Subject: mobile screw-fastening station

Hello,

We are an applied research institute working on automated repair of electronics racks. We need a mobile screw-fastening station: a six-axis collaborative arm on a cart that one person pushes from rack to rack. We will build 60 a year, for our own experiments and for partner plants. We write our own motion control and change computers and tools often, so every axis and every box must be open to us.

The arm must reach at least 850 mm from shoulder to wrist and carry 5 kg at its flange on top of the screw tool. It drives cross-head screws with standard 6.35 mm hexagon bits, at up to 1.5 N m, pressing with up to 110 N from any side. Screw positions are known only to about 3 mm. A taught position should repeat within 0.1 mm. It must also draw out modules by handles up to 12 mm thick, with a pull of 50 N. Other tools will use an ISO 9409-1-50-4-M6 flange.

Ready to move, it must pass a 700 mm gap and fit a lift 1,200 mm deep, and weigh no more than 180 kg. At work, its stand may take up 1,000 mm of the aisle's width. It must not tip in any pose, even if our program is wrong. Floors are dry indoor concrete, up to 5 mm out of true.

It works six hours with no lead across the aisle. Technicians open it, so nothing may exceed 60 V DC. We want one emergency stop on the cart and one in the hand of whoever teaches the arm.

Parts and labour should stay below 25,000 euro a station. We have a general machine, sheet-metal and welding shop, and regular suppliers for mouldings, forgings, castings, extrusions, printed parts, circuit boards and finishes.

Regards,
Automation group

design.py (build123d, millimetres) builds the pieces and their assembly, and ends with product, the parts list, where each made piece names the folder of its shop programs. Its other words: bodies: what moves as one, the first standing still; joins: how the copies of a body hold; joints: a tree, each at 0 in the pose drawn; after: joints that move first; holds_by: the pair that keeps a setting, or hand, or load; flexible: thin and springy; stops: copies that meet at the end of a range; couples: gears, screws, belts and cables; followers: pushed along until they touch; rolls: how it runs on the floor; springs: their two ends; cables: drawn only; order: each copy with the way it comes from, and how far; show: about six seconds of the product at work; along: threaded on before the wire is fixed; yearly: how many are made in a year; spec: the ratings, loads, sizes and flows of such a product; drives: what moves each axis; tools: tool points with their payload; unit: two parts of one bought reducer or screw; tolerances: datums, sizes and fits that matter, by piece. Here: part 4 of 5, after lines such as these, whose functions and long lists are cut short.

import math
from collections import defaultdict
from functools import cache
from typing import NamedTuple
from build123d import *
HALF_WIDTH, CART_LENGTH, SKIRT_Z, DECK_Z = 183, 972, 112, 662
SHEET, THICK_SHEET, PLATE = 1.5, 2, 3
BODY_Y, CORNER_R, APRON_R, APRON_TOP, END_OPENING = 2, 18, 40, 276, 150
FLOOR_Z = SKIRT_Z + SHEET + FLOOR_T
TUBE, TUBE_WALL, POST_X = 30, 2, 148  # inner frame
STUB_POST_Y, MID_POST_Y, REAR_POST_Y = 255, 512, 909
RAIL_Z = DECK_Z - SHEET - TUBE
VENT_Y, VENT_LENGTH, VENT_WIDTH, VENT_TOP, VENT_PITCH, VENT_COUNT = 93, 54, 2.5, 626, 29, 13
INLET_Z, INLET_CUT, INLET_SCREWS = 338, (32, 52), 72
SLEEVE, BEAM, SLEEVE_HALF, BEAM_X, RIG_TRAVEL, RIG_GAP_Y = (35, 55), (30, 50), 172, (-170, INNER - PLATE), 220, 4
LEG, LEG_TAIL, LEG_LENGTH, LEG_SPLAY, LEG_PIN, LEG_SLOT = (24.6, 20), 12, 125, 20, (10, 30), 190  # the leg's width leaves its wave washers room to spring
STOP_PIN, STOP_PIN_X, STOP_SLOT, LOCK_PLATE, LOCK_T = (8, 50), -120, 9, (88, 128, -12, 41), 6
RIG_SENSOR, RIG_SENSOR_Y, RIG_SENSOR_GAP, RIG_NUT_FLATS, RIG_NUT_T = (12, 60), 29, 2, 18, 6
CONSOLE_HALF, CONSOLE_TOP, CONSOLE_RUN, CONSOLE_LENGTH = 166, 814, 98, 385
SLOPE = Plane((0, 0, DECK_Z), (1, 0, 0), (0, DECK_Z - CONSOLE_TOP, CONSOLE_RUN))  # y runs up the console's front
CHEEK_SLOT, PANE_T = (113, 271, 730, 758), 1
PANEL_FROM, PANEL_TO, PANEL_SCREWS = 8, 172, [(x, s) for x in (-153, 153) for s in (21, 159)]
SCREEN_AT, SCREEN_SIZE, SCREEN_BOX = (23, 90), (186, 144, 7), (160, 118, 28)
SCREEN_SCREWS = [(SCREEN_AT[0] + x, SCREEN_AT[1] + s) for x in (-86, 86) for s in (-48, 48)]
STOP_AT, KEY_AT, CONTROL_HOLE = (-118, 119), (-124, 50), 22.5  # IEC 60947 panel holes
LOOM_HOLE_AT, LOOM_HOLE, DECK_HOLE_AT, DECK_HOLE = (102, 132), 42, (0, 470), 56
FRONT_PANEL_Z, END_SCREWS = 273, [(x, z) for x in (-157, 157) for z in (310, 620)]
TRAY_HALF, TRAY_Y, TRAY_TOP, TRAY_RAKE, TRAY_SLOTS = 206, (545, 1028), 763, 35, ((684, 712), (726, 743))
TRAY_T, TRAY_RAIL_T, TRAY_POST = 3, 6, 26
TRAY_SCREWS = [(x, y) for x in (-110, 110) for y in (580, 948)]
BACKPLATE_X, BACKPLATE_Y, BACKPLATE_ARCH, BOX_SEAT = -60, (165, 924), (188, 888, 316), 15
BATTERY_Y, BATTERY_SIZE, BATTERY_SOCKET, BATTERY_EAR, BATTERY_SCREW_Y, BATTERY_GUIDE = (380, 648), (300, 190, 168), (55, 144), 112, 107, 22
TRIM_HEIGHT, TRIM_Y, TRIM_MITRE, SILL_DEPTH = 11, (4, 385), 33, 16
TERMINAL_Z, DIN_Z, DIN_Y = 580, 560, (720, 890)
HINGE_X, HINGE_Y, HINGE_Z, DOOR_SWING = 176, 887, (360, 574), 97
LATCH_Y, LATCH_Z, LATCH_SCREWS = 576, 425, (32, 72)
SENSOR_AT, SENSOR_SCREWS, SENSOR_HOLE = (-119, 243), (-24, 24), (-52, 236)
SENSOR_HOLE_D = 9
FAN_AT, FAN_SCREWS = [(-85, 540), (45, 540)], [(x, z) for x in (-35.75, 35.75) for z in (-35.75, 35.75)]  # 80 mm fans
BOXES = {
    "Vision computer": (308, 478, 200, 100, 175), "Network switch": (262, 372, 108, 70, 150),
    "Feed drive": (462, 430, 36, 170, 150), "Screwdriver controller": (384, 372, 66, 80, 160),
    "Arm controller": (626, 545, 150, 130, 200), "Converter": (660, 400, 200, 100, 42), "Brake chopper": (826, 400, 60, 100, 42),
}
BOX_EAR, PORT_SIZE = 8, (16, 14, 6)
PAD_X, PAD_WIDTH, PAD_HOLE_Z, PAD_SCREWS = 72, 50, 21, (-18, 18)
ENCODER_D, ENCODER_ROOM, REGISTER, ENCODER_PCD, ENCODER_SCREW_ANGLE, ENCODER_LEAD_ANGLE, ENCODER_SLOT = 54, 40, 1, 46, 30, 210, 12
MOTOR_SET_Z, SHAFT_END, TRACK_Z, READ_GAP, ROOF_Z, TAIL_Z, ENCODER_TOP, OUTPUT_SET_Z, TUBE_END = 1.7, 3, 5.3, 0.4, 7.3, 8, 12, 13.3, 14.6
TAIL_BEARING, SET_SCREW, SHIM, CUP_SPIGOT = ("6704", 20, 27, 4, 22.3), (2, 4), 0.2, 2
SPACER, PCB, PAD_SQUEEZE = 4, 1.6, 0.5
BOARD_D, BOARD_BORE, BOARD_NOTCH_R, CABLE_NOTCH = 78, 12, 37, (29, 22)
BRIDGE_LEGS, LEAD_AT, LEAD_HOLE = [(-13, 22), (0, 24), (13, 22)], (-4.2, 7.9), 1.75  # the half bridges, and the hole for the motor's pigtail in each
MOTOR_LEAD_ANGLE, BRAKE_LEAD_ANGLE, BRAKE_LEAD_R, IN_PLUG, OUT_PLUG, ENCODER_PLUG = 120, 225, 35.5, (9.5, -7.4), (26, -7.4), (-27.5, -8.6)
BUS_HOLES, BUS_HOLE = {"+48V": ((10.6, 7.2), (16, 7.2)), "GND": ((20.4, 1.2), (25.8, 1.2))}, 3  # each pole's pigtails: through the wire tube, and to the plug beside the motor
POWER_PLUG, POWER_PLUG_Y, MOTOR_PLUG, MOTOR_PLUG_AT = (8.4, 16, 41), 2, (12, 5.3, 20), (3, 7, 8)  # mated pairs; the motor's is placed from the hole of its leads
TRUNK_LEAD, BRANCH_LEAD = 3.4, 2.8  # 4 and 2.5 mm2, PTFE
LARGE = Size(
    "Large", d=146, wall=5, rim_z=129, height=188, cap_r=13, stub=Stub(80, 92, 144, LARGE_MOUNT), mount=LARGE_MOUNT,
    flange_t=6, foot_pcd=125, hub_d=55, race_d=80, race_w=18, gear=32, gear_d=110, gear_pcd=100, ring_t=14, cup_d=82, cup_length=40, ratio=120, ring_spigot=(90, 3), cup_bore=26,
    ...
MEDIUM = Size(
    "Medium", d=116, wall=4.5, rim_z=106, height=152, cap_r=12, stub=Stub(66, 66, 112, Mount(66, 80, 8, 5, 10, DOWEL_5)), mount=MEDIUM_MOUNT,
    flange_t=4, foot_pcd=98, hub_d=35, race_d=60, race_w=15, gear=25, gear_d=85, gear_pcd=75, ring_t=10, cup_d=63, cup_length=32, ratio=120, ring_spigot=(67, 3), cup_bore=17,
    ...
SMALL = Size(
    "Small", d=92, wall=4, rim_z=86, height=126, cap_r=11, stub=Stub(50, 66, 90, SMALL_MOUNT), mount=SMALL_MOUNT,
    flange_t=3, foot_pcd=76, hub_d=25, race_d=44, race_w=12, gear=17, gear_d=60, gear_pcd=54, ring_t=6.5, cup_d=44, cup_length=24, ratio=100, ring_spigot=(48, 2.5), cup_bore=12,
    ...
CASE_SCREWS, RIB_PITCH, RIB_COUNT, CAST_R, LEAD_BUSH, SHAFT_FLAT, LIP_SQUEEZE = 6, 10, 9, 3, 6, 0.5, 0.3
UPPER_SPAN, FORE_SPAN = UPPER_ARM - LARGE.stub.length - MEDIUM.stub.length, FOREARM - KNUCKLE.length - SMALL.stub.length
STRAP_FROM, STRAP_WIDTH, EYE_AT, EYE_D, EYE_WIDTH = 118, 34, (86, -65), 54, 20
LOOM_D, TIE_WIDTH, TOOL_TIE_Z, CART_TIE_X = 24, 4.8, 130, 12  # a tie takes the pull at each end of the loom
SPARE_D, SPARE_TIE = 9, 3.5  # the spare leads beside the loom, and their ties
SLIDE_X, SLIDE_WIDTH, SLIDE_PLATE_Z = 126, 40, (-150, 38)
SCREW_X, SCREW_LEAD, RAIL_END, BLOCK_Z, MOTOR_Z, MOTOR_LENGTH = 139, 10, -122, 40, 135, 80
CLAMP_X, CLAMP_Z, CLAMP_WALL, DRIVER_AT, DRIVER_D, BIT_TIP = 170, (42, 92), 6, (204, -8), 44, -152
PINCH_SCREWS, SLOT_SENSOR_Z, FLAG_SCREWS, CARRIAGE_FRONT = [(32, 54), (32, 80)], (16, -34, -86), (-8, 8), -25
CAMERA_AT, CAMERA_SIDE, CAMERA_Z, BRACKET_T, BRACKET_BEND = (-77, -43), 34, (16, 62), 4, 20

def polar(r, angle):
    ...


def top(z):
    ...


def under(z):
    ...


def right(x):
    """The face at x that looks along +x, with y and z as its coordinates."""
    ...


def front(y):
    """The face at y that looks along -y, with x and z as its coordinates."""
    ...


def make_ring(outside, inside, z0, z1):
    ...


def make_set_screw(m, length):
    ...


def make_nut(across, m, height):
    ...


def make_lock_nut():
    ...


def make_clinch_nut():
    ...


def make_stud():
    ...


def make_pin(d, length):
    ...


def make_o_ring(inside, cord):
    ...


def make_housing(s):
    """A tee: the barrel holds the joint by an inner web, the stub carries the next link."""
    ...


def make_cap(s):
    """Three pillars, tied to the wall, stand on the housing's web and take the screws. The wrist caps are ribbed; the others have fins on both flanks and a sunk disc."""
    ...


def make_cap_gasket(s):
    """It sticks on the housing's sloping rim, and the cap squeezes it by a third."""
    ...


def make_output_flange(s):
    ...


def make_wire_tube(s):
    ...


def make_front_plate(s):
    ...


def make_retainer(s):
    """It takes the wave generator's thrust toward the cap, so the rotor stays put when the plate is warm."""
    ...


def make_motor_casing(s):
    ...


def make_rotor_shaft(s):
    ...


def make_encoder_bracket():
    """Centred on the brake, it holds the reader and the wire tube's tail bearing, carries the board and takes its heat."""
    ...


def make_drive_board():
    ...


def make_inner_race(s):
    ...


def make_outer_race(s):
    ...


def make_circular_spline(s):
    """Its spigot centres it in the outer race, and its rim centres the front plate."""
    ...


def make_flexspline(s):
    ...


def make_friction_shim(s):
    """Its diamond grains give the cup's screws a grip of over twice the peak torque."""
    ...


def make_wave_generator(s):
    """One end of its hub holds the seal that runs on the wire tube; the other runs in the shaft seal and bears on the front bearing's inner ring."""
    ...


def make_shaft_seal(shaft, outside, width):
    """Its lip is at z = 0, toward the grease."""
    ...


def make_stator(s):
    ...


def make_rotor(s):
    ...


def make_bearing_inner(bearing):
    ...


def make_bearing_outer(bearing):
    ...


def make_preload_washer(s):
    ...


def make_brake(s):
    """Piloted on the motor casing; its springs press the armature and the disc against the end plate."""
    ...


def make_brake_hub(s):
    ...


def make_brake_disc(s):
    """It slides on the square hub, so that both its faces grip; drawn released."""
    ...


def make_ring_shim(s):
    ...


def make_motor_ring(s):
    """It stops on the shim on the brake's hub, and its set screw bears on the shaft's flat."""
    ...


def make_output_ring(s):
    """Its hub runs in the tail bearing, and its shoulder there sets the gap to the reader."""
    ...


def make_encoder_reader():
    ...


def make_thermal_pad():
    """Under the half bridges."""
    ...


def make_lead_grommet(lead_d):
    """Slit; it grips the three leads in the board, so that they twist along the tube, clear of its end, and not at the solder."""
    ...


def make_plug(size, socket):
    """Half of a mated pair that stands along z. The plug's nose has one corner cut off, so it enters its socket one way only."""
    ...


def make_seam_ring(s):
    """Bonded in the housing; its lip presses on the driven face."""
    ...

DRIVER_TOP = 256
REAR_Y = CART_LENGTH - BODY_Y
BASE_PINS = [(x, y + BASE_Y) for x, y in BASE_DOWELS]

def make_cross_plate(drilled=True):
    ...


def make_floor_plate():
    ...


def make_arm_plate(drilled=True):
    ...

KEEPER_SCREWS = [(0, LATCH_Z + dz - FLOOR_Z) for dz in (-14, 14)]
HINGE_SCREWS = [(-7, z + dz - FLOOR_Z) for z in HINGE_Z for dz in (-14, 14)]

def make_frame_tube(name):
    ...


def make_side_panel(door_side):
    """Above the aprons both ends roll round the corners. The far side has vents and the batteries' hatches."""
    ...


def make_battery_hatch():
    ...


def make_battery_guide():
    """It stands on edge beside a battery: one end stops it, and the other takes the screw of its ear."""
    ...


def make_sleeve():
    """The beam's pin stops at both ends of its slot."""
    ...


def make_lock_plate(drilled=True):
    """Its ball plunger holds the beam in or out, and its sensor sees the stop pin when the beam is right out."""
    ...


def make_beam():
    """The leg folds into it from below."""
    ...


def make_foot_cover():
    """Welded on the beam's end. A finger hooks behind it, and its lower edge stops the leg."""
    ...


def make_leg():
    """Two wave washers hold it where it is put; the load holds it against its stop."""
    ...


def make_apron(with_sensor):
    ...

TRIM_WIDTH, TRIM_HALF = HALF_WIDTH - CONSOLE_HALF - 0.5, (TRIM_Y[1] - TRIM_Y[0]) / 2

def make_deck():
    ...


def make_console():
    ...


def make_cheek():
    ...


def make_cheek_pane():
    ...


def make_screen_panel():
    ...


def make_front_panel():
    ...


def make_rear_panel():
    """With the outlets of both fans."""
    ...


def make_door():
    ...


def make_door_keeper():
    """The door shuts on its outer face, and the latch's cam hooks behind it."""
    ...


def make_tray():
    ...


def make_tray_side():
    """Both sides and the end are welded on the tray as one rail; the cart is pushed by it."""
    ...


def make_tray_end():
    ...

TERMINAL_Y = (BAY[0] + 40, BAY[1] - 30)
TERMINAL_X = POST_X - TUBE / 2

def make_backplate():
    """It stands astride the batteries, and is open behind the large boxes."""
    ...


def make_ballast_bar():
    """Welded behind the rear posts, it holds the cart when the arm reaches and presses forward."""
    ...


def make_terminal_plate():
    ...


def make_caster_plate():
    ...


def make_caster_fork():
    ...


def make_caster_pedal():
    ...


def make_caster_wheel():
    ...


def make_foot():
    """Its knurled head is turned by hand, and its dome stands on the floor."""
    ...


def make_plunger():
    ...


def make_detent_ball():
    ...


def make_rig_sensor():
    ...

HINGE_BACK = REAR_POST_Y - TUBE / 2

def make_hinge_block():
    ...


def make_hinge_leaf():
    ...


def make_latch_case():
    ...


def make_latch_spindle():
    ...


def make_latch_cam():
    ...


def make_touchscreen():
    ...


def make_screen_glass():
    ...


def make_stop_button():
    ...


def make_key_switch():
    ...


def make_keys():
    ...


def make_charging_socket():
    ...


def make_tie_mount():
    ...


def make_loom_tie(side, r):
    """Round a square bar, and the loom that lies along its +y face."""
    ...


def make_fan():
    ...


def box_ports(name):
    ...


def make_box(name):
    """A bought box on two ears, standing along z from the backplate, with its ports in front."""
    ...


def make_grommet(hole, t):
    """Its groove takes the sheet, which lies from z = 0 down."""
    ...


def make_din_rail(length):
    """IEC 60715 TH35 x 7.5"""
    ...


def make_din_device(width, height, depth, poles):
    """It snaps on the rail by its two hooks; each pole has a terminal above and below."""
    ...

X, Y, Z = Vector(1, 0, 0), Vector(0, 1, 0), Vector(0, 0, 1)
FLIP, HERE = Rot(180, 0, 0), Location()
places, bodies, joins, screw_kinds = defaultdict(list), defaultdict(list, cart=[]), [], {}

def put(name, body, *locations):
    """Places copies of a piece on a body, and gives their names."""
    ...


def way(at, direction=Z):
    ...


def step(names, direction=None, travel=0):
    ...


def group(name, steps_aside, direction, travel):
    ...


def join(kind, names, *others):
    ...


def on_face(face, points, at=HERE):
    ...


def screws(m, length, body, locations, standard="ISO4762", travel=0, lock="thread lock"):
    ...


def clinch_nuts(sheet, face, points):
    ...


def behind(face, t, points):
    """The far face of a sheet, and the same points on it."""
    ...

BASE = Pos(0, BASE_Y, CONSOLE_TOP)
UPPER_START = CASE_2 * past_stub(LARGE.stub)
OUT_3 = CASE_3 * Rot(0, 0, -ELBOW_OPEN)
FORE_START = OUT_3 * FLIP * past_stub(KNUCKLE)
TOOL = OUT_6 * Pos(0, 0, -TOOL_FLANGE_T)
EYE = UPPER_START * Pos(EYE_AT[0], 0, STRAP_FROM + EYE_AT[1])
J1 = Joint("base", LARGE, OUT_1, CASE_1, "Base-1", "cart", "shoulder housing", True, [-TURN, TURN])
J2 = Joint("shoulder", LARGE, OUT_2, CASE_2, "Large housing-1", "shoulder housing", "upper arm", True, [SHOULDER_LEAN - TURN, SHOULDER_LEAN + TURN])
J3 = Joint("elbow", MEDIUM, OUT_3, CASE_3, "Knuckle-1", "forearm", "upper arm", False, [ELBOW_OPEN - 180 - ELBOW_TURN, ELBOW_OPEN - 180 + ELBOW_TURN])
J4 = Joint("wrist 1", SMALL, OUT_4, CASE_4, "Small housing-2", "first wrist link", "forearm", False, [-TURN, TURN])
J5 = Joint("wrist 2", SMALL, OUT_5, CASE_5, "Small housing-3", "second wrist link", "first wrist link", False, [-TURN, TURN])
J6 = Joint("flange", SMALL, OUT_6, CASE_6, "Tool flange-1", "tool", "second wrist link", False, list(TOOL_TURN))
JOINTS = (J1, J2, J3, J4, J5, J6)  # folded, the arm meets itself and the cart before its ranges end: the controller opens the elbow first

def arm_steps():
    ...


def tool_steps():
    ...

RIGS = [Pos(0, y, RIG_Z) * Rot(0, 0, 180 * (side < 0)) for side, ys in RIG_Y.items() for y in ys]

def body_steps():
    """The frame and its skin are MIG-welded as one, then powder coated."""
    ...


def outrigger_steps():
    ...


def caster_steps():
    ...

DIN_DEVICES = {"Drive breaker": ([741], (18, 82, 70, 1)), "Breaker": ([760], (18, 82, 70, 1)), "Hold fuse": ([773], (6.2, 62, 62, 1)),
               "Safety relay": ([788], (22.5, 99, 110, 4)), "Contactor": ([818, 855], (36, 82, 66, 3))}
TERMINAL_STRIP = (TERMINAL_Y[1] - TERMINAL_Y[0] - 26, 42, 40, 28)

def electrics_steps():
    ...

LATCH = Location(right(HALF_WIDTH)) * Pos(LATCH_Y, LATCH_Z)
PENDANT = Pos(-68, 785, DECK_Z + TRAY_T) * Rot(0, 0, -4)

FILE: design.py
def cover_steps():
    door, hinge_at = put("Door", "door"), [Pos(0, 0, z) for z in HINGE_Z]
    leaves = put("Hinge leaf", "door", *hinge_at)
    join("weld", leaves, *door)
    door_set = [
        step(door), step(leaves + put("Hinge block", "cart", *hinge_at), -X, 20), step(put("Latch case", "door", LATCH) + put("Latch spindle", "latch", LATCH), X, 15),
        screws(4, 6, "door", on_face(under(-SHEET), [(0, -dz) for dz in LATCH_SCREWS], LATCH)),
        step(put("Latch cam", "latch", LATCH), -X, 12), screws(4, 6, "latch", on_face(under(-12.2), [(0, 0)], LATCH), "ISO7380")]
    keeper, keeper_y, keeper_holes = put("Door keeper", "cart"), MID_POST_Y - TUBE / 2, [(POST_X, z + FLOOR_Z) for _, z in KEEPER_SCREWS]
    tray, tray_end, tray_sides = put("Tray", "cart"), put("Tray end", "cart"), put("Tray side", "cart", Pos(TRAY_RAIL_T - TRAY_HALF), Pos(TRAY_HALF))
    join("weld", tray_sides + tray_end, *tray)
    join("weld", tray_sides, *tray_end)
    in_post = Plane((0, HINGE_BACK + TUBE_WALL, 0), (1, 0, 0), (0, 1, 0))
    front_panel, studs = put("Front panel", "cart"), put("Clinch stud", "cart", *[at * FLIP for at in on_face(front(0), END_SCREWS)])
    join("press", studs, *front_panel)
    console, cheeks = put("Console", "cart"), put("Cheek", "cart", *[Pos(x, 0, DECK_Z) * Location(Plane.YZ) for x in (-CONSOLE_HALF, CONSOLE_HALF - SHEET)])
    panes = put("Cheek pane", "cart", *[Pos(x, 0, DECK_Z) * Location(Plane.YZ) for x in (SHEET - CONSOLE_HALF, CONSOLE_HALF - SHEET - PANE_T)])
    join("weld", cheeks, *console)
    for pane, cheek in zip(panes, cheeks):
        join("glue", [pane], cheek)
    under_slope, panel, out = Plane(Location(SLOPE.offset(-SHEET)) * FLIP), Location(SLOPE), SLOPE.z_dir
    hood = [step(console), step(cheeks, -Z, 160), clinch_nuts(console, under_slope, [(x, -s) for x, s in PANEL_SCREWS]), step(panes[:1], X, 5), step(panes[1:], -X, 5)]
    screen_at, stop_at, key_at = (panel * Pos(*p, SHEET) for p in (SCREEN_AT, STOP_AT, KEY_AT))
    controls = [
        step(put("Screen panel", "cart", panel)), step(put("Touchscreen", "cart", screen_at) + put("Screen glass", "cart", screen_at), out, 35),
        screws(3, 6, "cart", on_face(under(0), [(x, -s) for x, s in SCREEN_SCREWS], panel)),
        step(put("Stop button", "cart", stop_at), out, 45), step(put("Key switch", "cart", key_at) + put("Keys", "cart", key_at), out, 45),
        step(put("Control nut", "cart", *[at * Pos(0, 0, -SHEET - 4) for at in (stop_at, key_at)]), -out, 40)]
    dowels = put("Base dowel", "cart", *on_face(top(CONSOLE_TOP - 12), BASE_PINS))
    join("press", dowels, "Arm plate-1")
    outside_rear = Plane((0, REAR_Y + SHEET, 0), (1, 0, 0), (0, 1, 0))
    rear = [step(put("Rear panel", "cart")), step(put("Fan", "cart", *on_face(front(REAR_Y), FAN_AT)), -Y, 5),
            screws(4, 12, "cart", on_face(outside_rear, [(x + u, -z - v) for x, z in FAN_AT for u, v in FAN_SCREWS]), "ISO7380")]
    mount = put("Tie mount", "cart", Location(right(HALF_WIDTH)) * Pos(684, 272) * Rot(0, 0, -35))
    sill = put("Bay sill", "cart")
    trims = put("Deck trim", "cart", *[Pos(k * (HALF_WIDTH - TRIM_WIDTH), sum(TRIM_Y) / 2, DECK_Z) * Rot(0, 0, 180 * (k < 0)) for k in (-1, 1)])
    join("glue", mount + sill, "Door side panel-1")
    join("glue", trims, "Deck-1")
    grommets = [put(name, "cart", Location(face) * Pos(*at)) for name, face, at in (
        ("Deck grommet", top(DECK_Z), DECK_HOLE_AT), ("Sensor grommet", front(BODY_Y), SENSOR_HOLE), ("Loom grommet", top(CONSOLE_TOP), LOOM_HOLE_AT))]
    for grommet, wall in zip(grommets, ("Deck-1", "Front apron-1", *console)):
        join("snap", grommet, wall)
    hood.append(step(grommets[2], Z, 6))
    tie = put("Cart loom tie", "cart", Plane((CART_TIE_X, STUB_POST_Y, RAIL_Z + TUBE / 2), Z, X))
    join("tie", tie, "Cross rail-1")
    return [
        step(grommets[0], Z, 6), step(grommets[1], -Y, 6), *electrics_steps(), {"put": tie, "in_place": "tied"},
        *group("door", door_set, X, 60), screws(4, 10, "cart", on_face(in_post, [(POST_X + x, -z - FLOOR_Z) for x, z in HINGE_SCREWS]), travel=TUBE),
        {"group": "keeper", "steps": [step(keeper), clinch_nuts(keeper, front(keeper_y - THICK_SHEET), keeper_holes)]}, {"put": ["@keeper"], "path": [[0, -52, 0], [60, 0, 0]]},
        {"put": screws(4, 8, "cart", on_face(*behind(front(keeper_y), TUBE_WALL, keeper_holes)))["put"], "path": [[0, 45, 0], [-30, 0, 0], [0, 450, 0]]},
        *group("front panel", [step(front_panel), step(studs, -Y, 14)], -Y, 15),
        step(put("Lock nut", "cart", *[at * FLIP for at in on_face(front(BODY_Y + SHEET), END_SCREWS)]), Y, 10),
        *group("rear panel", rear, Y, 30), screws(4, 8, "cart", on_face(outside_rear, [(x, -z) for x, z in END_SCREWS]), "ISO7380"),
        step(dowels, Z, 14), *group("console", hood, Z, 170), step(trims, Z, 15), {"put": sill, "path": [[0, 0, SILL_DEPTH + 2], [20, 0, 0]]},
        *group("screen panel", controls, out, 50), screws(4, 8, "cart", on_face(top(SHEET), PANEL_SCREWS, panel), "ISO7380"),
        *group("tray", [step(tray), step(tray_end, Z, 10), step(tray_sides, Z, 100)], Z, 10), screws(4, 8, "cart", on_face(top(DECK_Z + TRAY_T), TRAY_SCREWS), "ISO7380"), step(mount, X, 5)]


def pendant_steps():
    pendant = [n for name in ("Pendant", "Pendant glass") for n in put(name, "cart", PENDANT)] + put("Pendant stop button", "cart", PENDANT * Pos(-28, 118))
    join("rests", pendant[:1], "Tray-1")
    return [step(pendant, Z, 110)]


ORDER = [*body_steps(), *caster_steps(), *outrigger_steps(), *cover_steps(), *pendant_steps(), *arm_steps(), *tool_steps()]

# ---------------------------------------------------------------- cables
def stop(body, at, point, direction=None):
    return body, Plane(at).from_local_coords(point), direction and way(at, Vector(direction).normalized())


def cart(point, direction=None):
    return stop("cart", HERE, point, direction)


def backward(stops):
    return [(body, point, direction and -direction) for body, point, direction in stops[::-1]]


def cable(d, finish, *stops):
    """Where a stop has no direction, the cable heads from the stop before toward the one after."""
    points = [p for _, p, _ in stops]
    heading = lambda k: ((points[k] - points[k - 1]).normalized() + (points[k + 1] - points[k]).normalized()).normalized()
    return {"d": d, "finish": finish, "through": [[body, [round(v, 2) for v in p], [round(v, 3) for v in direction or heading(k)]] for k, (body, p, direction) in enumerate(stops)]}


PLUG_Z = PCB + 5
SIDE_WAYS = {  # from the power plug down to the stub's face
    LARGE: [((68, 95), (1, -0.7)), ((92, 80), (1, 0))],
    MEDIUM: [((54, 80), (1, -0.1)), ((66, 78), (1, -0.1))],
    SMALL: [((43, 59.5), (1, -0.3)), ((60, 50), (1, 0))],
}
# The three leads through the arm: their place side by side, their angle in the wire tube, where they reach and leave each board, and where they pass the power plug
LEADS = {"red": (1, 100, *BUS_HOLES["+48V"], 4), "black": (0, -20, *BUS_HOLES["GND"], -4), "white": (-1, 220, IN_PLUG, OUT_PLUG, -9.6)}


def bunched(lead, d):
    return polar(d / math.sqrt(3), LEADS[lead][1])


def on_board(j, lead, at, leaving):
    """The white lead's plug, or the hole where a power lead is soldered and bent over."""
    lift, slope = (PLUG_Z, 0) if lead == "white" else (PCB, 1)
    return stop(j.housed, j.case, (*at, j.s.board_z + lift), (1, 0, slope) if leaving else (*polar(1, math.degrees(math.atan2(at[1], at[0]))), -0.3 - slope))


def through_joint(j, lead):
    """From the driven face up the wire tube, where it twists, and through the grommet to the board."""
    s, lane = j.s, bunched(lead, j.s.lead_d)
    return [*[stop(j.housed, j.case, (*lane, z), Z) for z in (s.gear_top, s.board_z + PCB)], on_board(j, lead, LEADS[lead][2], False)]


def pigtail(j, lead):
    """From the board to the upper end of the power plug."""
    return [on_board(j, lead, LEADS[lead][3], True), stop(j.housed, j.power_plug, (0, LEADS[lead][4], POWER_PLUG[2]), -Z)]


def into_stub(j, lead, d):
    """From the power plug, which the white lead passes, down beside the motor and bunched again out through the stub."""
    s, (side, *_, across), (dz, dy) = j.s, LEADS[lead], bunched(lead, d)
    ((x, z), (u, w)), ((x_end, z_end), (u_end, w_end)) = SIDE_WAYS[s]
    return [*pigtail(j, lead) * (lead == "white"), stop(j.housed, j.power_plug, (0, across, 0), -Z), stop(j.housed, j.case, (x, (d + 0.2) * side, z), (u, 0, w)),
            stop(j.housed, j.case, (x_end, dy, z_end + dz), (u_end, 0, w_end))]


def arm_cables(lead):
    """One lead from board to board."""
    thick, thin, side = TRUNK_LEAD, BRANCH_LEAD, LEADS[lead][0]
    foot = [*[stop("cart", BASE, (x, (thick + 0.2) * side, PAD_HOLE_Z), -X) for x in (PAD_X, 22)], stop("cart", BASE, (*bunched(lead, thick), 45), Z)]
    knuckle = [stop("forearm", OUT_3, (*bunched(lead, thin), -25), -Z), *[stop("forearm", FORE_START, (0, 4 * side, z), Z) for z in (-30, FORE_SPAN / 2)]]
    runs = [(thick, foot + through_joint(J1, lead)), (thick, into_stub(J1, lead, thick) + through_joint(J2, lead)),
            (thin, into_stub(J2, lead, thin) + [stop("upper arm", UPPER_START, (0, -4 * side, UPPER_SPAN / 2), Z)] + backward(into_stub(J3, lead, thin))),
            (thin, backward(through_joint(J3, lead)) + knuckle + backward(into_stub(J4, lead, thin))),
            *[(thin, backward(through_joint(a, lead)) + backward(into_stub(b, lead, thin))) for a, b in ((J4, J5), (J5, J6))]]
    return [cable(d, f"{lead} plastic", *run) for d, run in runs + [(j.s.lead_d, pigtail(j, lead)) for j in JOINTS if lead != "white"]]


def joint_leads(j):
    """The motor's three leads and the board's three pigtails meet in a keyed plug. The encoder's flat lead comes round the board's rim and plugs in on top; the brake's two leads plug in at its edge."""
    s = j.s
    at = lambda angle, point, direction=None: stop(j.housed, j.case * Rot(0, 0, angle - 90), point, direction)
    r, brake_r, rim, motor = s.casing_d / 2, s.brake[0] / 2, BOARD_D / 2 + 1.3, []
    for k, (u, v), colour in zip((-1, 0, 1), BRIDGE_LEGS, ("red", "white", "black")):
        x, z = 1.2 * k, s.lead_z + (-0.7 if k else 1.3)
        socket, plug = (stop(j.housed, j.motor_plug, (3.5 * k, 0, end), Z) for end in (0, MOTOR_PLUG[2]))
        motor += [cable(2, f"{colour} plastic", *[at(MOTOR_LEAD_ANGLE, (x, y, z), Y) for y in (s.stator_d / 2 - 2, r - 1)], socket),
                  cable(2, f"{colour} plastic", plug, at(MOTOR_LEAD_ANGLE, (u + LEAD_AT[0], v + LEAD_AT[1], s.board_z), (k, 0, 1)))]
    brake = [cable(1.5, "blue plastic", at(BRAKE_LEAD_ANGLE, (x, brake_r - 0.1, s.brake_top - 6), Y), at(BRAKE_LEAD_ANGLE, (x, brake_r + 6, s.brake_top), Z),
                   at(BRAKE_LEAD_ANGLE, (x, BRAKE_LEAD_R, s.board_z), Z)) for x in (-1, 1)]
    encoder = [at(ENCODER_LEAD_ANGLE, *way_point) for way_point in (
        ((0, ENCODER_ROOM / 2 - 0.1, s.brake_top + ROOF_Z - 0.8), Y), ((0, rim - 8, s.brake_top + ROOF_Z - 0.8), Y), ((0, rim - 0.5, s.board_z), Z), ((3, rim - 7, s.board_z + 10.5), -Y))]
    return [*motor, *brake, cable(1, "white plastic", *encoder, stop(j.housed, j.case, (*ENCODER_PLUG, s.board_z + PCB + 4), -Z))]


def port(name, across=0, up=0, leaving=True):
    """A terminal on the front of a box or DIN device, or the floor of a socket there."""
    y, z, depth = (*BOXES[name][:2], BOXES[name][4]) if name in BOXES else (DIN_DEVICES[name][0][0], DIN_Z, DIN_DEVICES[name][1][2])
    sunk = name in BOXES and any(u0 < across < u1 and v0 < up < v1 for u0, u1, v0, v1 in box_ports(name))
    return cart((BACKPLATE_X + depth - PORT_SIZE[2] * sunk, y + across, z + up), X if leaving else -X)


def patch(d, finish, start, end, *between):
    """A lead from one terminal to another, in a bow before the boxes."""
    a, b = port(*start), port(*end, leaving=False)
    bow = [Vector(max(a[1].X, b[1].X) + 18, *list((a[1] + b[1]) / 2)[1:])]
    return cable(d, finish, a, *[cart(p) for p in between or bow], b)


def controller(end, x, z):
    """A socket in the arm controller's front end (-1) or rear end (1)."""
    y, _, width, _, _ = BOXES["Arm controller"]
    return cart((x, y + end * width / 2, z), -end * Y)


def pack(k, end, pole):
    """From a pole in one of the two sockets of a battery: 1 is plus, -1 minus, 0 the signal lead."""
    y, z = BATTERY_SOCKET
    return cart((PORT_SIZE[2] - BATTERY_SIZE[0] / 2, BATTERY_Y[k] + end * (y + 15 * pole), FLOOR_Z + z), -X)


def over_pack(k, end, pole):
    """From that pole up behind the hatch, and over the battery through the backplate's arch."""
    start = pack(k, end, pole)
    y, z = start[1].Y, FLOOR_Z + BATTERY_SIZE[2] + 16
    return [start, cart((-BATTERY_SIZE[0] / 2 - 16, y, (start[1].Z + z) / 2), Z), cart((start[1].X, y, z), X), cart((BACKPLATE_X, y, z), X)]


def rig_sensor(k):
    return stop("cart", RIGS[k], (STOP_PIN_X + RIG_TRAVEL, RIG_SENSOR_Y, STOP_PIN[0] / 2 + RIG_SENSOR_GAP + RIG_SENSOR[1]), Z)


def terminal(y, leaving=True):
    """The underside of the terminal strip."""
    return cart((TERMINAL_X + 24, y, TERMINAL_Z - 21), -Z if leaving else Z)


def to_console(d, at, depth, y):
    """From the top of the terminal strip to the back of a control on the console."""
    return cable(d, "black plastic", cart((TERMINAL_X + 12, y, TERMINAL_Z + 21), Z), cart((TERMINAL_X - 8, y - 8, 619), (-1, -0.3, 0.1)), cart((40, 205, 622)), cart((at[0] / 2, 170, 670)),
                 stop("cart", Location(SLOPE), (*at, SHEET - depth), Z))


def on_tool(point, direction=None, body="tool"):
    return stop(body, TOOL, point, direction)


LOOM_Y = SLIDE_WIDTH / 2 + LOOM_D / 2 + 0.5  # where it is tied to the slide
SECOND = DIN_DEVICES["Contactor"][0][1] - DIN_DEVICES["Contactor"][0][0]
EYE_UP = Y if way(EYE, Y).Z > 0 else -Y
LOOM_LOOP = [(208, 128, 760), (206, 124, 680), (205, 120, 600), (205, 111, 543), (205, 103, 486), (206, 104, 432), (208, 112, 379), (210, 134, 333), (212, 167, 297), (216, 243, 259),
             (225, 338, 276), (235, 408, 346), (245, 430, 471), (244, 427, 527), (243, 420, 583), (244, 404, 664), (245, 385, 745), (244, 365, 818)]
LOOM = cable(
    LOOM_D, "black fabric", cart((-36, 240, 528), Z), cart((-32, 230, 608)), cart((CART_TIE_X, STUB_POST_Y - (TUBE + LOOM_D + 1) / 2, RAIL_Z + TUBE / 2), X), cart((58, 196, 672)),
    cart((78, 132, 758)), cart((103, 126, 812), (0.5, 0, 0.86)), cart((160, 130, 842), (1, 0, -0.1)), *map(cart, LOOM_LOOP),
    *[stop("upper arm", EYE, EYE_UP * along, EYE_UP) for along in (-EYE_WIDTH, EYE_WIDTH)],
    on_tool((158, 108, 6)), on_tool((170, 66, 50)), on_tool((148, 40, 96)), on_tool((SCREW_X, LOOM_Y, TOOL_TIE_Z), Z), on_tool((SCREW_X, 20, MOTOR_Z + 42), (0, -0.6, 0.8)))
# The spare length of the tool's leads hangs on the loom and over the deck's edge.
SPARE_TIES = [(246, 246, 850), (224, 224, 765), (206, 376, 664)]
HANGING = cable(SPARE_D, "black rubber", stop("upper arm", EYE, (0, 0, 0), -EYE_UP), *map(cart, [(258, 280, 880), *SPARE_TIES[:2], (205, 232, 690)]), cart((200, 237, 634), -Z))
COIL = cable(
    SPARE_D, "black rubber", cart((-33, 232, 595), (0.4, 1, 0)), cart((4, 300, 606)), cart((20, 420, 616)), cart((14, 462, 650), (0.2, 0, 1)),
    *map(cart, [(60, 440, 700), (170, 400, 700), (194, 366, 650), (196, 356, 570), (196, 262, 552), (196, 194, 640), (200, 262, 690), SPARE_TIES[2], (204, 437, 591), (200, 450, 431), (194, 372, 350), (150, 340, 340)]),
    port("Screwdriver controller", -20, -20, False))


def ties_on(name, points, *runs):
    return put(name, "cart", *[Plane(p, (X - Y).cross(Vector(heading)), heading) for run in runs for _, p, heading in run["through"] if tuple(p) in points])


ORDER.append({"put": ties_on("Wrap tie", LOOM_LOOP, LOOM) + ties_on("Lead tie", SPARE_TIES, HANGING, COIL), "in_place": "tied"})

# A lead drawn as one holds all its cores
# Supply rails
#   48 V: two lithium iron phosphate packs side by side, 3.8 kWh, each with its fuse, thermistor and management board; the key switch wakes them. The charger stays outside.
#   48 V 32 A for the arm: drive breaker, both contactors in series, arm controller (precharge and brake chopper), base connector, then single PTFE leads from board to board,
#       4 mm2 to the shoulder and 2.5 mm2 beyond, with a keyed plug under each cap. The controller holds the arm's mean draw to 30 A;
#       all six peaks at once are 85 A, which warms the leads 2.5 K a second.
#       Each drive board feeds its own motor (three half bridges; 14 A rated and 22 A peak in the large joints), reads both encoder rings and watches its own temperature.
#   24 V 25 A: breaker, converter, terminal strip with a fuse for each load; from there the arm controller, vision computer, network switch, touchscreen, fans and sensors (5 A).
#       The feed drive (4 A) and the screwdriver controller (12 A) take it through the second poles of both contactors.
#   HOLD, 48 V 1.5 A: from the breaker by 2.5 mm2 to a 2 A fuse beside it, through two delayed contacts of the safety relay, and from board to board in the white lead,
#       whose plugs bear 150 V, and 2 A on their two contacts. It alone feeds the boards' logic, their gate drivers and the brakes (24 V by pulse width),
#       so without it no motor has torque and every brake is shut, whatever the motors feed back.
# Signals
#   The white lead also holds the CAN pair from the arm controller. Every one is wired pin to pin, and fits either socket of a board.
#   The loom holds the leads of the feed motor with its encoder and brake (feed drive), the slot sensors (feed drive), the screwdriver (its controller) and the camera (vision computer).
#   It slides through the guide on the upper arm, and takes its slack from the loop beside the cart; it is drawn as it lies in the folded pose
#   Both stop buttons and the four outrigger sensors are wired in series, in two channels, to the safety relay: the arm has no power unless every beam is right out.
#       The drives halt the arm on its path; 0.5 s later the relay drops both contactors and HOLD. It resets by the key switch, and only if both contactors' mirror contacts have closed.
#   The controller holds each joint's motor ring against its output ring. If they differ, or a board falls silent, its two safety outputs cut HOLD at once. The cart's standing does not rest on this.
#   The boards open no brake without the contactors. To free someone, one resets and holds the pendant's enabling switch: the motors then bear the arm's weight, and one hand guides it.
#       Without power the brakes stay shut; one backs the feet off by a turn and rolls the cart away on its casters, with the outriggers still out.
#       For someone caught, a 24 V battery box with a hold-to-run button opens one brake, by two pads on top of its drive board; a diode there keeps the current out of HOLD.
#   The obstacle sensor goes to an input of the arm controller by way of the terminal strip.
CABLES = [
    *[run for lead in LEADS for run in arm_cables(lead)], *[lead for j in JOINTS for lead in joint_leads(j)],
    # the loom, and its leads on the tool
    LOOM,
    cable(6, "black rubber", on_tool((162, 51, 68), Z), on_tool((170, 56, 125)), on_tool((192, 50, 220)), on_tool((202, 20, 292)), on_tool((*DRIVER_AT, DRIVER_TOP), -Z, "carriage")),
    cable(6, "black rubber", on_tool((148, 40, 96), (-1, 0, 0.8)), on_tool((112, 20, 138)), on_tool((112, -26, 146)), on_tool((150, -34, 152)), on_tool((174, -20, 186)), on_tool((SCREW_X + 26, -2, MOTOR_Z + 66), (-1, 0.5, 0.3))),
    cable(4, "black rubber", on_tool((156, 46, 82), -X), on_tool((108, 26, 88)), on_tool((104, -22, 88)), on_tool((112, -27, SLOT_SENSOR_Z[0] + 11), -Z)),
    *[cable(3, "black rubber", on_tool((111, -27, a - 11), -Z), on_tool((111, -27, b + 11), -Z)) for a, b in zip(SLOT_SENSOR_Z, SLOT_SENSOR_Z[1:])],
    cable(7, "black rubber", on_tool((170, 70, 44), (0.3, 0, -1)), on_tool((190, 58, -20)), on_tool((222, 30, -120)), on_tool((196, 14, -176)), on_tool((150, 4, -166)), on_tool((140, 2, RAIL_END), Z)),
    cable(5, "black rubber", on_tool((168, 70, 44), (-0.5, -0.1, -1)), on_tool((110, 44, -24)), on_tool((0, 36, -34)), on_tool((-80, 8, -4)), on_tool((-100, -30, 40)), on_tool((-98, -40, 84)), on_tool((-82, -40, 96)),
          on_tool((CAMERA_AT[0] + 6, CAMERA_AT[1] + 6, CAMERA_Z[1] + 8), -Z)),
    cable(7, "black rubber", cart((-35, 236, 560), (1, 1, 0)), cart((50, 340, 545)), cart((104, 440, 526)), port("Feed drive", 0, 70, False)),
    # controller to arm, pendant to controller
    cable(11, "black rubber", cart((40, 600, 610), Z), cart((42, 550, 644)), cart((70, 330, 612)), cart((92, 190, 640)), cart((106, 150, 770)), cart((104, 144, 812), (-0.1, -0.1, 1)), cart((93, 134, 830), (-0.6, 0.2, 0.4))),
    cable(9, "black rubber", stop("cart", PENDANT, (60, -148, 46), -Y), cart((30, 590, 690)), cart((95, 640, 671)), cart((105, 800, 671)), cart((120, 950, 678)), cart((165, 900, 690)), cart((160, 700, 684)),
          cart((110, 540, 690)), cart((30, 478, 700)), cart((*DECK_HOLE_AT, 660), (-0.3, 0.2, -1)), cart((0, 530, 632)), cart((10, 610, 610), (0, 0.6, -1))),
    COIL, HANGING, cable(2 * SPARE_D, "black rubber", cart((200, 237, 634), -Z), cart((200, 247, 582), (0, 0.3, -1))),  # and its plug
    cable(4, "black rubber", stop("cart", PENDANT, (82, -60, 40), X), cart((130, 724, 704)), cart((200, 724, 700), X), cart((218, 715, 660)), cart((196, 729, 544), -Z)),
    cable(12, "black rubber", cart((196, 729, 544), -Z), cart((196, 729, 496), -Z)),  # its plug
    # network leads
    patch(5, "#2f7fe0 plastic", ("Vision computer", -72, 25), ("Network switch", -36, 18), (150, 250, 480), (160, 330, 425), (166, 350, 385), (160, 290, 370), (150, 250, 410), (122, 232, 408)),
    patch(5, "#2f7fe0 plastic", ("Vision computer", -48, 25), ("Network switch", 12, 18), (146, 290, 470), (150, 360, 410), (158, 330, 360), (140, 290, 372)),
    patch(5, "#2f7fe0 plastic", ("Feed drive", 0, 42), ("Network switch", 36, 18), (140, 440, 470), (160, 420, 400), (160, 385, 335), (140, 330, 345)),
    patch(5, "#2f7fe0 plastic", ("Vision computer", -24, 25), ("Network switch", -12, 18), (140, 240, 480), (150, 212, 410), (155, 205, 335), (145, 245, 330), (128, 256, 370)),
    cable(5, "#2f7fe0 plastic", port("Vision computer", 72, 25), cart((128, 400, 515)), cart((116, 470, 530)), controller(-1, 110, 520)),
    # 48 V: charging, from pack to pack, and on to the breakers
    *[cable(4, f"{colour} plastic", *over_pack(0, -1, pole), cart((40, 220 - 10 * pole, 310)), cart((100, 110, 330 + 8 * pole)), cart((HALF_WIDTH - 30, VENT_Y, INLET_Z + 8 * pole), X))
      for pole, colour in ((1, "red"), (-1, "black"))],
    *[cable(d, f"{colour} plastic", pack(0, 1, pole), cart((-POST_X - TUBE / 2 - 8, MID_POST_Y, 252 + 8 * pole), Y), *backward([pack(1, -1, pole)]))
      for pole, d, colour in ((1, 5, "red"), (-1, 5, "black"), (0, 4, "white"))],
    cable(4, "white plastic", *over_pack(0, -1, 0), cart((110, 236, 312)), cart((140, 200, 380)), cart((146, 206, 500)), terminal(236, False)),
    cable(5, "red plastic", *over_pack(1, 1, 1), cart((66, 780, 400)), cart((44, 746, 500)), port("Drive breaker", 0, -33, False)),
    cable(5, "black plastic", *over_pack(1, 1, -1), cart((60, 760, 360)), cart((90, 750, 470)), controller(1, 90, 495)),
    cable(4, "black plastic", *over_pack(1, 1, -1), cart((24, 720, 350)), port("Converter", 72, 25, False)),
    patch(4, "red plastic", ("Drive breaker", 0, -33), ("Breaker", 0, -33)), patch(4, "red plastic", ("Breaker", 0, 33), ("Converter", 48, 25), (40, 752, 590), (62, 740, 520), (30, 716, 440)),
    # 48 V for the arm
    patch(5, "red plastic", ("Drive breaker", 0, 33), ("Contactor", -12, 33), (34, 746, 608), (34, 776, 620), (30, 804, 606)), patch(5, "red plastic", ("Contactor", -12, -33), ("Contactor", SECOND - 12, -33)),
    cable(5, "red plastic", port("Contactor", SECOND - 12, 33), cart((66, 812, 596)), cart((92, 760, 560)), controller(1, 90, 525)),
    cable(7, "black rubber", port("Brake chopper", -12, 25), cart((40, 790, 440)), cart((60, 740, 480)), controller(1, 60, 495)),
    # 24 V and the stop circuit
    *[patch(4, "blue plastic", ("Safety relay", 8, up), ("Contactor", across, 33 * up / abs(up))) for across, up in ((0, 41), (SECOND, -41))],
    patch(4, "red plastic", ("Breaker", 0, 33), ("Hold fuse", 0, 23)), patch(2, "red plastic", ("Hold fuse", 0, -23), ("Safety relay", -3, -41)),
    cable(4, "yellow plastic", rig_sensor(2), cart((-20, 70, 270)), cart((80, 130, 270)), *backward([rig_sensor(0)])),
    cable(4, "yellow plastic", rig_sensor(0), cart((140, 210, 270)), cart((168, 300, 250), Y), cart((172, MID_POST_Y, 250), Y), cart((168, 760, 250), Y), cart((130, 840, 265)), *backward([rig_sensor(1)])),
    cable(4, "yellow plastic", rig_sensor(1), cart((0, 830, 275)), *backward([rig_sensor(3)])),
    cable(4, "yellow plastic", rig_sensor(3), cart((-60, 790, 290), X), cart((70, 810, 380)), cart((84, 800, 490)), port("Safety relay", 3, -41, False)),
    cable(5, "blue plastic", port("Safety relay", -8, -41), cart((100, 750, 530)), controller(1, 115, 545)),
    cable(9, "blue plastic", port("Converter", -72, 25), cart((70, 556, 450)), cart((118, 480, 505)), terminal(440, False)),
    patch(4, "blue plastic", ("Contactor", 12, -33), ("Contactor", SECOND + 12, -33)),
    *[cable(4, "blue plastic", port("Contactor", across, 33), cart((70, 807 + across / 2, 618)), cart((x, 700, 622)), cart((x, 560, 622)), cart((x, 490, 540)), cart((140, y + 14, 515)), terminal(y, False))
      for across, x, y in ((12, 110, 434), (SECOND + 12, 116, 402))],
    cable(5, "black plastic", terminal(418), cart((140, 440, 510)), cart((114, 486, 500)), controller(-1, 110, 500)),
    cable(5, "yellow plastic", port("Safety relay", -8, 41), cart((84, 750, 620)), cart((96, 560, 622)), cart((112, 485, 526)), cart((140, 440, 520)), terminal(426, False)),
    *[cable(d, "black plastic", terminal(y), port(*end, leaving=False)) for d, y, end in (
        (5, 256, ("Vision computer", -40, -25)), (4, 244, ("Network switch", -30, -15)), (5, 410, ("Feed drive", 0, -20)), (7, 396, ("Screwdriver controller", 12, 20)))],
    to_console(4, STOP_AT, 42, 232), to_console(4, KEY_AT, 42, 240), to_console(5, SCREEN_AT, 28, 248),
    cable(5, "black plastic", cart((10, 225, 528), Z), cart((4, 195, 600)), cart((-6, 170, 670)), stop("cart", Location(SLOPE), (SCREEN_AT[0] - 30, SCREEN_AT[1], SHEET - 28), Z)),
    cable(4, "black plastic", stop("cart", Location(front(BODY_Y)) * Pos(*SENSOR_AT), (50, -5, 9), X), cart((SENSOR_HOLE[0], BODY_Y + 1, SENSOR_HOLE[1]), (0.5, 1, 0)), cart((40, 90, 290)), cart((140, 185, 400)), terminal(230, False)),
    *[cable(2, f"{colour} plastic", cart((x + side, REAR_Y - 25, z - 36), -Y), cart((x / 4 + 60 + side, 936, 540)), cart((84 + side, 870, 612)), cart((104 + side, 560, 622)),
            cart((116 + side, 485, 516)), cart((144, 410, 512)), terminal(368 + 8 * k + side, False))
      for k, (x, z) in enumerate(FAN_AT) for side, colour in ((-1.5, "red"), (1.5, "black"))],
]

if __name__ == "__main__":
    assembly = Compound(children=[
        *[at * make_output_flange(LARGE) for at in places["Large output flange"]],  # Large output flange
        *[at * make_wire_tube(LARGE) for at in places["Large wire tube"]],  # Large wire tube
        *[at * make_inner_race(LARGE) for at in places["Large inner race"]],  # Large inner race
        *[at * make_flexspline(LARGE) for at in places["Large flexspline"]],  # Large flexspline
        *[at * make_o_ring(LARGE.hub_d - 2.5, 1.5) for at in places["Large O-ring"]],  # Large O-ring
        *[at * make_output_ring(LARGE) for at in places["Large output encoder ring"]],  # Large output encoder ring
        *[at * make_rotor_shaft(LARGE) for at in places["Large rotor shaft"]],  # Large rotor shaft
        *[at * make_rotor(LARGE) for at in places["Large rotor"]],  # Large rotor
        *[at * make_wave_generator(LARGE) for at in places["Large wave generator"]],  # Large wave generator
        *[at * make_brake_disc(LARGE) for at in places["Large brake disc"]],  # Large brake disc
        *[at * make_motor_ring(LARGE) for at in places["Large motor encoder ring"]],  # Large motor encoder ring
        *[at * make_bearing_inner(LARGE.bearing) for at in places["Large bearing inner ring"]],  # Large bearing inner ring
        *[at * make_bearing_outer(LARGE.bearing) for at in places["Large bearing outer ring"]],  # Large bearing outer ring
        *[at * make_preload_washer(LARGE) for at in places["Large preload washer"]],  # Large preload washer
        *[at * make_outer_race(LARGE) for at in places["Large outer race"]],  # Large outer race
        *[at * make_circular_spline(LARGE) for at in places["Large circular spline"]],  # Large circular spline
        *[at * make_front_plate(LARGE) for at in places["Large front plate"]],  # Large front plate
        *[at * make_retainer(LARGE) for at in places["Large bearing retainer"]],  # Large bearing retainer
        *[at * make_ring_shim(LARGE) for at in places["Large encoder shim"]],  # Large encoder shim
        *[at * make_motor_casing(LARGE) for at in places["Large motor casing"]],  # Large motor casing
        *[at * make_stator(LARGE) for at in places["Large stator"]],  # Large stator
        *[at * make_brake(LARGE) for at in places["Large brake"]],  # Large brake
        *[at * make_housing(LARGE) for at in places["Large housing"]],  # Large housing
        *[at * make_seam_ring(LARGE) for at in places["Large seam ring"]],  # Large seam ring
        *[at * make_cap(LARGE) for at in places["Large cap"]],  # Large cap
        *[at * make_cap_gasket(LARGE) for at in places["Large cap gasket"]],  # Large cap gasket
        *[at * make_friction_shim(LARGE) for at in places["Large friction shim"]],  # Large friction shim
        *[at * make_brake_hub(LARGE) for at in places["Large brake hub"]],  # Large brake hub
        *[at * make_shaft_seal(*LARGE.shaft_seal) for at in places["Large shaft seal"]],  # Large shaft seal
        *[at * make_shaft_seal(*LARGE.tube_seal) for at in places["Large tube seal"]],  # Large tube seal
        *[at * make_lead_grommet(LARGE.lead_d) for at in places["Large lead grommet"]],  # Large lead grommet
        *[at * make_ring(LEAD_BUSH, LEAD_BUSH - 1, -3.2, 0.3) for at in places["Lead bush"]],  # Lead bush
        *[at * make_encoder_reader() for at in places["Encoder reader"]],  # Encoder reader
        *[at * make_encoder_bracket() for at in places["Encoder bracket"]],  # Encoder bracket
        *[at * make_bearing_inner(TAIL_BEARING) for at in places["Tail bearing inner ring"]],  # Tail bearing inner ring
        *[at * make_bearing_outer(TAIL_BEARING) for at in places["Tail bearing outer ring"]],  # Tail bearing outer ring
        *[at * make_set_screw(*SET_SCREW) for at in places["Set screw"]],  # Set screw
        *[at * make_thermal_pad() for at in places["Thermal pad"]],  # Thermal pad
        *[at * make_ring(6, 3.2, 0, SPACER) for at in places["Board spacer"]],  # Board spacer
        *[at * make_drive_board() for at in places["Drive board"]],  # Drive board
        *[at * make_plug(POWER_PLUG, True) for at in places["Power socket"]],  # Power socket
        *[at * make_plug(POWER_PLUG, False) for at in places["Power plug"]],  # Power plug
        *[at * make_plug(MOTOR_PLUG, True) for at in places["Motor socket"]],  # Motor socket
        *[at * make_plug(MOTOR_PLUG, False) for at in places["Motor plug"]],  # Motor plug

        *[at * make_pin(6, 12) for at in places["Dowel 6x12"]],  # Dowel 6x12
        *[at * make_output_flange(MEDIUM) for at in places["Medium output flange"]],  # Medium output flange
        *[at * make_wire_tube(MEDIUM) for at in places["Medium wire tube"]],  # Medium wire tube
        *[at * make_inner_race(MEDIUM) for at in places["Medium inner race"]],  # Medium inner race
        *[at * make_flexspline(MEDIUM) for at in places["Medium flexspline"]],  # Medium flexspline
        *[at * make_o_ring(MEDIUM.hub_d - 2.5, 1.5) for at in places["Medium O-ring"]],  # Medium O-ring
        *[at * make_output_ring(MEDIUM) for at in places["Medium output encoder ring"]],  # Medium output encoder ring
        *[at * make_rotor_shaft(MEDIUM) for at in places["Medium rotor shaft"]],  # Medium rotor shaft
        *[at * make_rotor(MEDIUM) for at in places["Medium rotor"]],  # Medium rotor
        *[at * make_wave_generator(MEDIUM) for at in places["Medium wave generator"]],  # Medium wave generator
        *[at * make_brake_disc(MEDIUM) for at in places["Medium brake disc"]],  # Medium brake disc
        *[at * make_motor_ring(MEDIUM) for at in places["Medium motor encoder ring"]],  # Medium motor encoder ring
        *[at * make_bearing_inner(MEDIUM.bearing) for at in places["Medium bearing inner ring"]],  # Medium bearing inner ring
        *[at * make_bearing_outer(MEDIUM.bearing) for at in places["Medium bearing outer ring"]],  # Medium bearing outer ring
        *[at * make_preload_washer(MEDIUM) for at in places["Medium preload washer"]],  # Medium preload washer
        *[at * make_outer_race(MEDIUM) for at in places["Medium outer race"]],  # Medium outer race
        *[at * make_circular_spline(MEDIUM) for at in places["Medium circular spline"]],  # Medium circular spline
        *[at * make_front_plate(MEDIUM) for at in places["Medium front plate"]],  # Medium front plate
        *[at * make_retainer(MEDIUM) for at in places["Medium bearing retainer"]],  # Medium bearing retainer
        *[at * make_ring_shim(MEDIUM) for at in places["Medium encoder shim"]],  # Medium encoder shim
        *[at * make_motor_casing(MEDIUM) for at in places["Medium motor casing"]],  # Medium motor casing
        *[at * make_stator(MEDIUM) for at in places["Medium stator"]],  # Medium stator
        *[at * make_brake(MEDIUM) for at in places["Medium brake"]],  # Medium brake
        *[at * make_housing(MEDIUM) for at in places["Medium housing"]],  # Medium housing
        *[at * make_seam_ring(MEDIUM) for at in places["Medium seam ring"]],  # Medium seam ring
        *[at * make_cap(MEDIUM) for at in places["Medium cap"]],  # Medium cap
        *[at * make_cap_gasket(MEDIUM) for at in places["Medium cap gasket"]],  # Medium cap gasket
        *[at * make_friction_shim(MEDIUM) for at in places["Medium friction shim"]],  # Medium friction shim
        *[at * make_brake_hub(MEDIUM) for at in places["Medium brake hub"]],  # Medium brake hub
        *[at * make_shaft_seal(*MEDIUM.shaft_seal) for at in places["Medium shaft seal"]],  # Medium shaft seal
        *[at * make_shaft_seal(*MEDIUM.tube_seal) for at in places["Medium tube seal"]],  # Medium tube seal
        *[at * make_lead_grommet(MEDIUM.lead_d) for at in places["Medium lead grommet"]],  # Medium lead grommet
        *[at * make_pin(5, 10) for at in places["Dowel 5x10"]],  # Dowel 5x10
        *[at * make_output_flange(SMALL) for at in places["Small output flange"]],  # Small output flange
        *[at * make_wire_tube(SMALL) for at in places["Small wire tube"]],  # Small wire tube
        *[at * make_inner_race(SMALL) for at in places["Small inner race"]],  # Small inner race
        *[at * make_flexspline(SMALL) for at in places["Small flexspline"]],  # Small flexspline
        *[at * make_o_ring(SMALL.hub_d - 2.5, 1.5) for at in places["Small O-ring"]],  # Small O-ring
        *[at * make_output_ring(SMALL) for at in places["Small output encoder ring"]],  # Small output encoder ring
        *[at * make_rotor_shaft(SMALL) for at in places["Small rotor shaft"]],  # Small rotor shaft
        *[at * make_rotor(SMALL) for at in places["Small rotor"]],  # Small rotor
        *[at * make_wave_generator(SMALL) for at in places["Small wave generator"]],  # Small wave generator
        *[at * make_brake_disc(SMALL) for at in places["Small brake disc"]],  # Small brake disc
        *[at * make_motor_ring(SMALL) for at in places["Small motor encoder ring"]],  # Small motor encoder ring
        *[at * make_bearing_inner(SMALL.bearing) for at in places["Small bearing inner ring"]],  # Small bearing inner ring
        *[at * make_bearing_outer(SMALL.bearing) for at in places["Small bearing outer ring"]],  # Small bearing outer ring
        *[at * make_preload_washer(SMALL) for at in places["Small preload washer"]],  # Small preload washer
        *[at * make_outer_race(SMALL) for at in places["Small outer race"]],  # Small outer race
        *[at * make_circular_spline(SMALL) for at in places["Small circular spline"]],  # Small circular spline
        *[at * make_front_plate(SMALL) for at in places["Small front plate"]],  # Small front plate
        *[at * make_retainer(SMALL) for at in places["Small bearing retainer"]],  # Small bearing retainer
        *[at * make_ring_shim(SMALL) for at in places["Small encoder shim"]],  # Small encoder shim
        *[at * make_motor_casing(SMALL) for at in places["Small motor casing"]],  # Small motor casing
        *[at * make_stator(SMALL) for at in places["Small stator"]],  # Small stator
        *[at * make_brake(SMALL) for at in places["Small brake"]],  # Small brake
        *[at * make_housing(SMALL) for at in places["Small housing"]],  # Small housing
        *[at * make_seam_ring(SMALL) for at in places["Small seam ring"]],  # Small seam ring
        *[at * make_cap(SMALL) for at in places["Small cap"]],  # Small cap
        *[at * make_cap_gasket(SMALL) for at in places["Small cap gasket"]],  # Small cap gasket
        *[at * make_friction_shim(SMALL) for at in places["Small friction shim"]],  # Small friction shim
        *[at * make_brake_hub(SMALL) for at in places["Small brake hub"]],  # Small brake hub
        *[at * make_shaft_seal(*SMALL.shaft_seal) for at in places["Small shaft seal"]],  # Small shaft seal
        *[at * make_shaft_seal(*SMALL.tube_seal) for at in places["Small tube seal"]],  # Small tube seal
        *[at * make_lead_grommet(SMALL.lead_d) for at in places["Small lead grommet"]],  # Small lead grommet
        *[at * make_pin(4, 8) for at in places["Dowel 4x8"]],  # Dowel 4x8
        *[at * make_floor_plate() for at in places["Floor plate"]],  # Floor plate
        *[at * make_cross_plate() for at in places["Cross plate"]],  # Cross plate
        *[at * make_sleeve() for at in places["Outrigger sleeve"]],  # Outrigger sleeve
        *[at * make_lock_plate() for at in places["Lock plate"]],  # Lock plate
        *[at * make_beam() for at in places["Outrigger beam"]],  # Outrigger beam
        *[at * make_leg() for at in places["Outrigger leg"]],  # Outrigger leg
        *[at * make_pin(*LEG_PIN) for at in places["Leg pin"]],  # Leg pin
        *[at * make_ring(20, 10.5, 0, 0.5) for at in places["Leg washer"]],  # Leg washer
        *[at * make_pin(*STOP_PIN) for at in places["Stop pin"]],  # Stop pin
        *[at * make_foot() for at in places["Outrigger foot"]],  # Outrigger foot
        *[at * make_plunger() for at in places["Ball plunger"]],  # Ball plunger
        *[at * make_detent_ball() for at in places["Plunger ball"]],  # Plunger ball
        *[at * make_rig_sensor() for at in places["Outrigger sensor"]],  # Outrigger sensor
        *[at * make_nut(RIG_NUT_FLATS, RIG_SENSOR[0], RIG_NUT_T) for at in places["Sensor nut"]],  # Sensor nut
        *[at * make_battery_guide() for at in places["Battery guide"]],  # Battery guide
        *[at * make_battery_hatch() for at in places["Battery hatch"]],  # Battery hatch
        *[at * make_frame_tube("Arm post") for at in places["Arm post"]],  # Arm post
        *[at * make_frame_tube("Middle post") for at in places["Middle post"]],  # Middle post
        *[at * make_frame_tube("Rear post") for at in places["Rear post"]],  # Rear post
        *[at * make_frame_tube("Stub post") for at in places["Stub post"]],  # Stub post
        *[at * make_frame_tube("Top rail") for at in places["Top rail"]],  # Top rail
        *[at * make_frame_tube("Cross rail") for at in places["Cross rail"]],  # Cross rail
        *[at * make_backplate() for at in places["Backplate"]],  # Backplate
        *[at * make_terminal_plate() for at in places["Terminal plate"]],  # Terminal plate
        *[at * make_ballast_bar() for at in places["Ballast bar"]],  # Ballast bar
        *[at * make_deck() for at in places["Deck"]],  # Deck
        *[at * make_arm_plate() for at in places["Arm plate"]],  # Arm plate
        *[at * make_side_panel(False) for at in places["Far side panel"]],  # Far side panel
        *[at * make_side_panel(True) for at in places["Door side panel"]],  # Door side panel
        *[at * make_apron(True) for at in places["Front apron"]],  # Front apron
        *[at * make_apron(False) for at in places["Rear apron"]],  # Rear apron
        *[at * make_foot_cover() for at in places["Foot cover"]],  # Foot cover
        *[at * make_clinch_nut() for at in places["Clinch nut"]],  # Clinch nut
        *[at * make_caster_plate() for at in places["Caster plate"]],  # Caster plate
        *[at * make_caster_fork() for at in places["Caster fork"]],  # Caster fork
        *[at * make_caster_pedal() for at in places["Caster pedal"]],  # Caster pedal
        *[at * make_caster_wheel() for at in places["Caster wheel"]],  # Caster wheel
        *[at * make_door() for at in places["Door"]],  # Door
        *[at * make_hinge_leaf() for at in places["Hinge leaf"]],  # Hinge leaf
        *[at * make_lock_nut() for at in places["Lock nut"]],  # Lock nut
        *[at * make_hinge_block() for at in places["Hinge block"]],  # Hinge block
        *[at * make_latch_case() for at in places["Latch case"]],  # Latch case
        *[at * make_latch_spindle() for at in places["Latch spindle"]],  # Latch spindle
        *[at * make_latch_cam() for at in places["Latch cam"]],  # Latch cam
        *[at * make_door_keeper() for at in places["Door keeper"]],  # Door keeper
        *[at * make_tray() for at in places["Tray"]],  # Tray
        *[at * make_tray_end() for at in places["Tray end"]],  # Tray end
        *[at * make_tray_side() for at in places["Tray side"]],  # Tray side
        *[at * make_front_panel() for at in places["Front panel"]],  # Front panel
        *[at * make_stud() for at in places["Clinch stud"]],  # Clinch stud
        *[at * make_console() for at in places["Console"]],  # Console
        *[at * make_cheek() for at in places["Cheek"]],  # Cheek
        *[at * make_cheek_pane() for at in places["Cheek pane"]],  # Cheek pane
        *[at * make_screen_panel() for at in places["Screen panel"]],  # Screen panel
        *[at * make_touchscreen() for at in places["Touchscreen"]],  # Touchscreen
        *[at * make_screen_glass() for at in places["Screen glass"]],  # Screen glass
        *[at * make_stop_button() for at in places["Stop button"]],  # Stop button
        *[at * make_key_switch() for at in places["Key switch"]],  # Key switch
        *[at * make_keys() for at in places["Keys"]],  # Keys
        *[at * make_nut(26, 22, 4) for at in places["Control nut"]],  # Control nut
        *[at * make_pin(6, 20) for at in places["Base dowel"]],  # Base dowel
        *[at * make_rear_panel() for at in places["Rear panel"]],  # Rear panel
        *[at * make_fan() for at in places["Fan"]],  # Fan
        *[at * make_tie_mount() for at in places["Tie mount"]],  # Tie mount
        *[at * make_grommet(DECK_HOLE, SHEET) for at in places["Deck grommet"]],  # Deck grommet
        *[at * make_grommet(SENSOR_HOLE_D, SHEET) for at in places["Sensor grommet"]],  # Sensor grommet
        *[at * make_grommet(LOOM_HOLE, SHEET) for at in places["Loom grommet"]],  # Loom grommet
        *[at * make_loom_tie(TUBE, 3) for at in places["Cart loom tie"]],  # Cart loom tie
        *[at * make_box("Brake chopper") for at in places["Brake chopper"]],  # Brake chopper
        *[at * make_box("Converter") for at in places["Converter"]],  # Converter
        *[at * make_box("Network switch") for at in places["Network switch"]],  # Network switch
        *[at * make_box("Feed drive") for at in places["Feed drive"]],  # Feed drive
        *[at * make_box("Screwdriver controller") for at in places["Screwdriver controller"]],  # Screwdriver controller
        *[at * make_box("Vision computer") for at in places["Vision computer"]],  # Vision computer
        *[at * make_box("Arm controller") for at in places["Arm controller"]],  # Arm controller
        *[at * make_din_rail(DIN_Y[1] - DIN_Y[0]) for at in places["Control rail"]],  # Control rail
        *[at * make_din_device(*DIN_DEVICES["Drive breaker"][1]) for at in places["Drive breaker"]],  # Drive breaker
        *[at * make_din_device(*DIN_DEVICES["Breaker"][1]) for at in places["Breaker"]],  # Breaker
        *[at * make_din_device(*DIN_DEVICES["Hold fuse"][1]) for at in places["Hold fuse"]],  # Hold fuse
        *[at * make_din_device(*DIN_DEVICES["Safety relay"][1]) for at in places["Safety relay"]],  # Safety relay
        *[at * make_din_device(*DIN_DEVICES["Contactor"][1]) for at in places["Contactor"]],  # Contactor
        *[at * make_din_rail(TERMINAL_Y[1] - TERMINAL_Y[0]) for at in places["Terminal rail"]],  # Terminal rail
        *[at * make_din_device(*TERMINAL_STRIP) for at in places["Terminal strip"]],  # Terminal strip
        *[at * make_charging_socket() for at in places["Charging socket"]],  # Charging socket
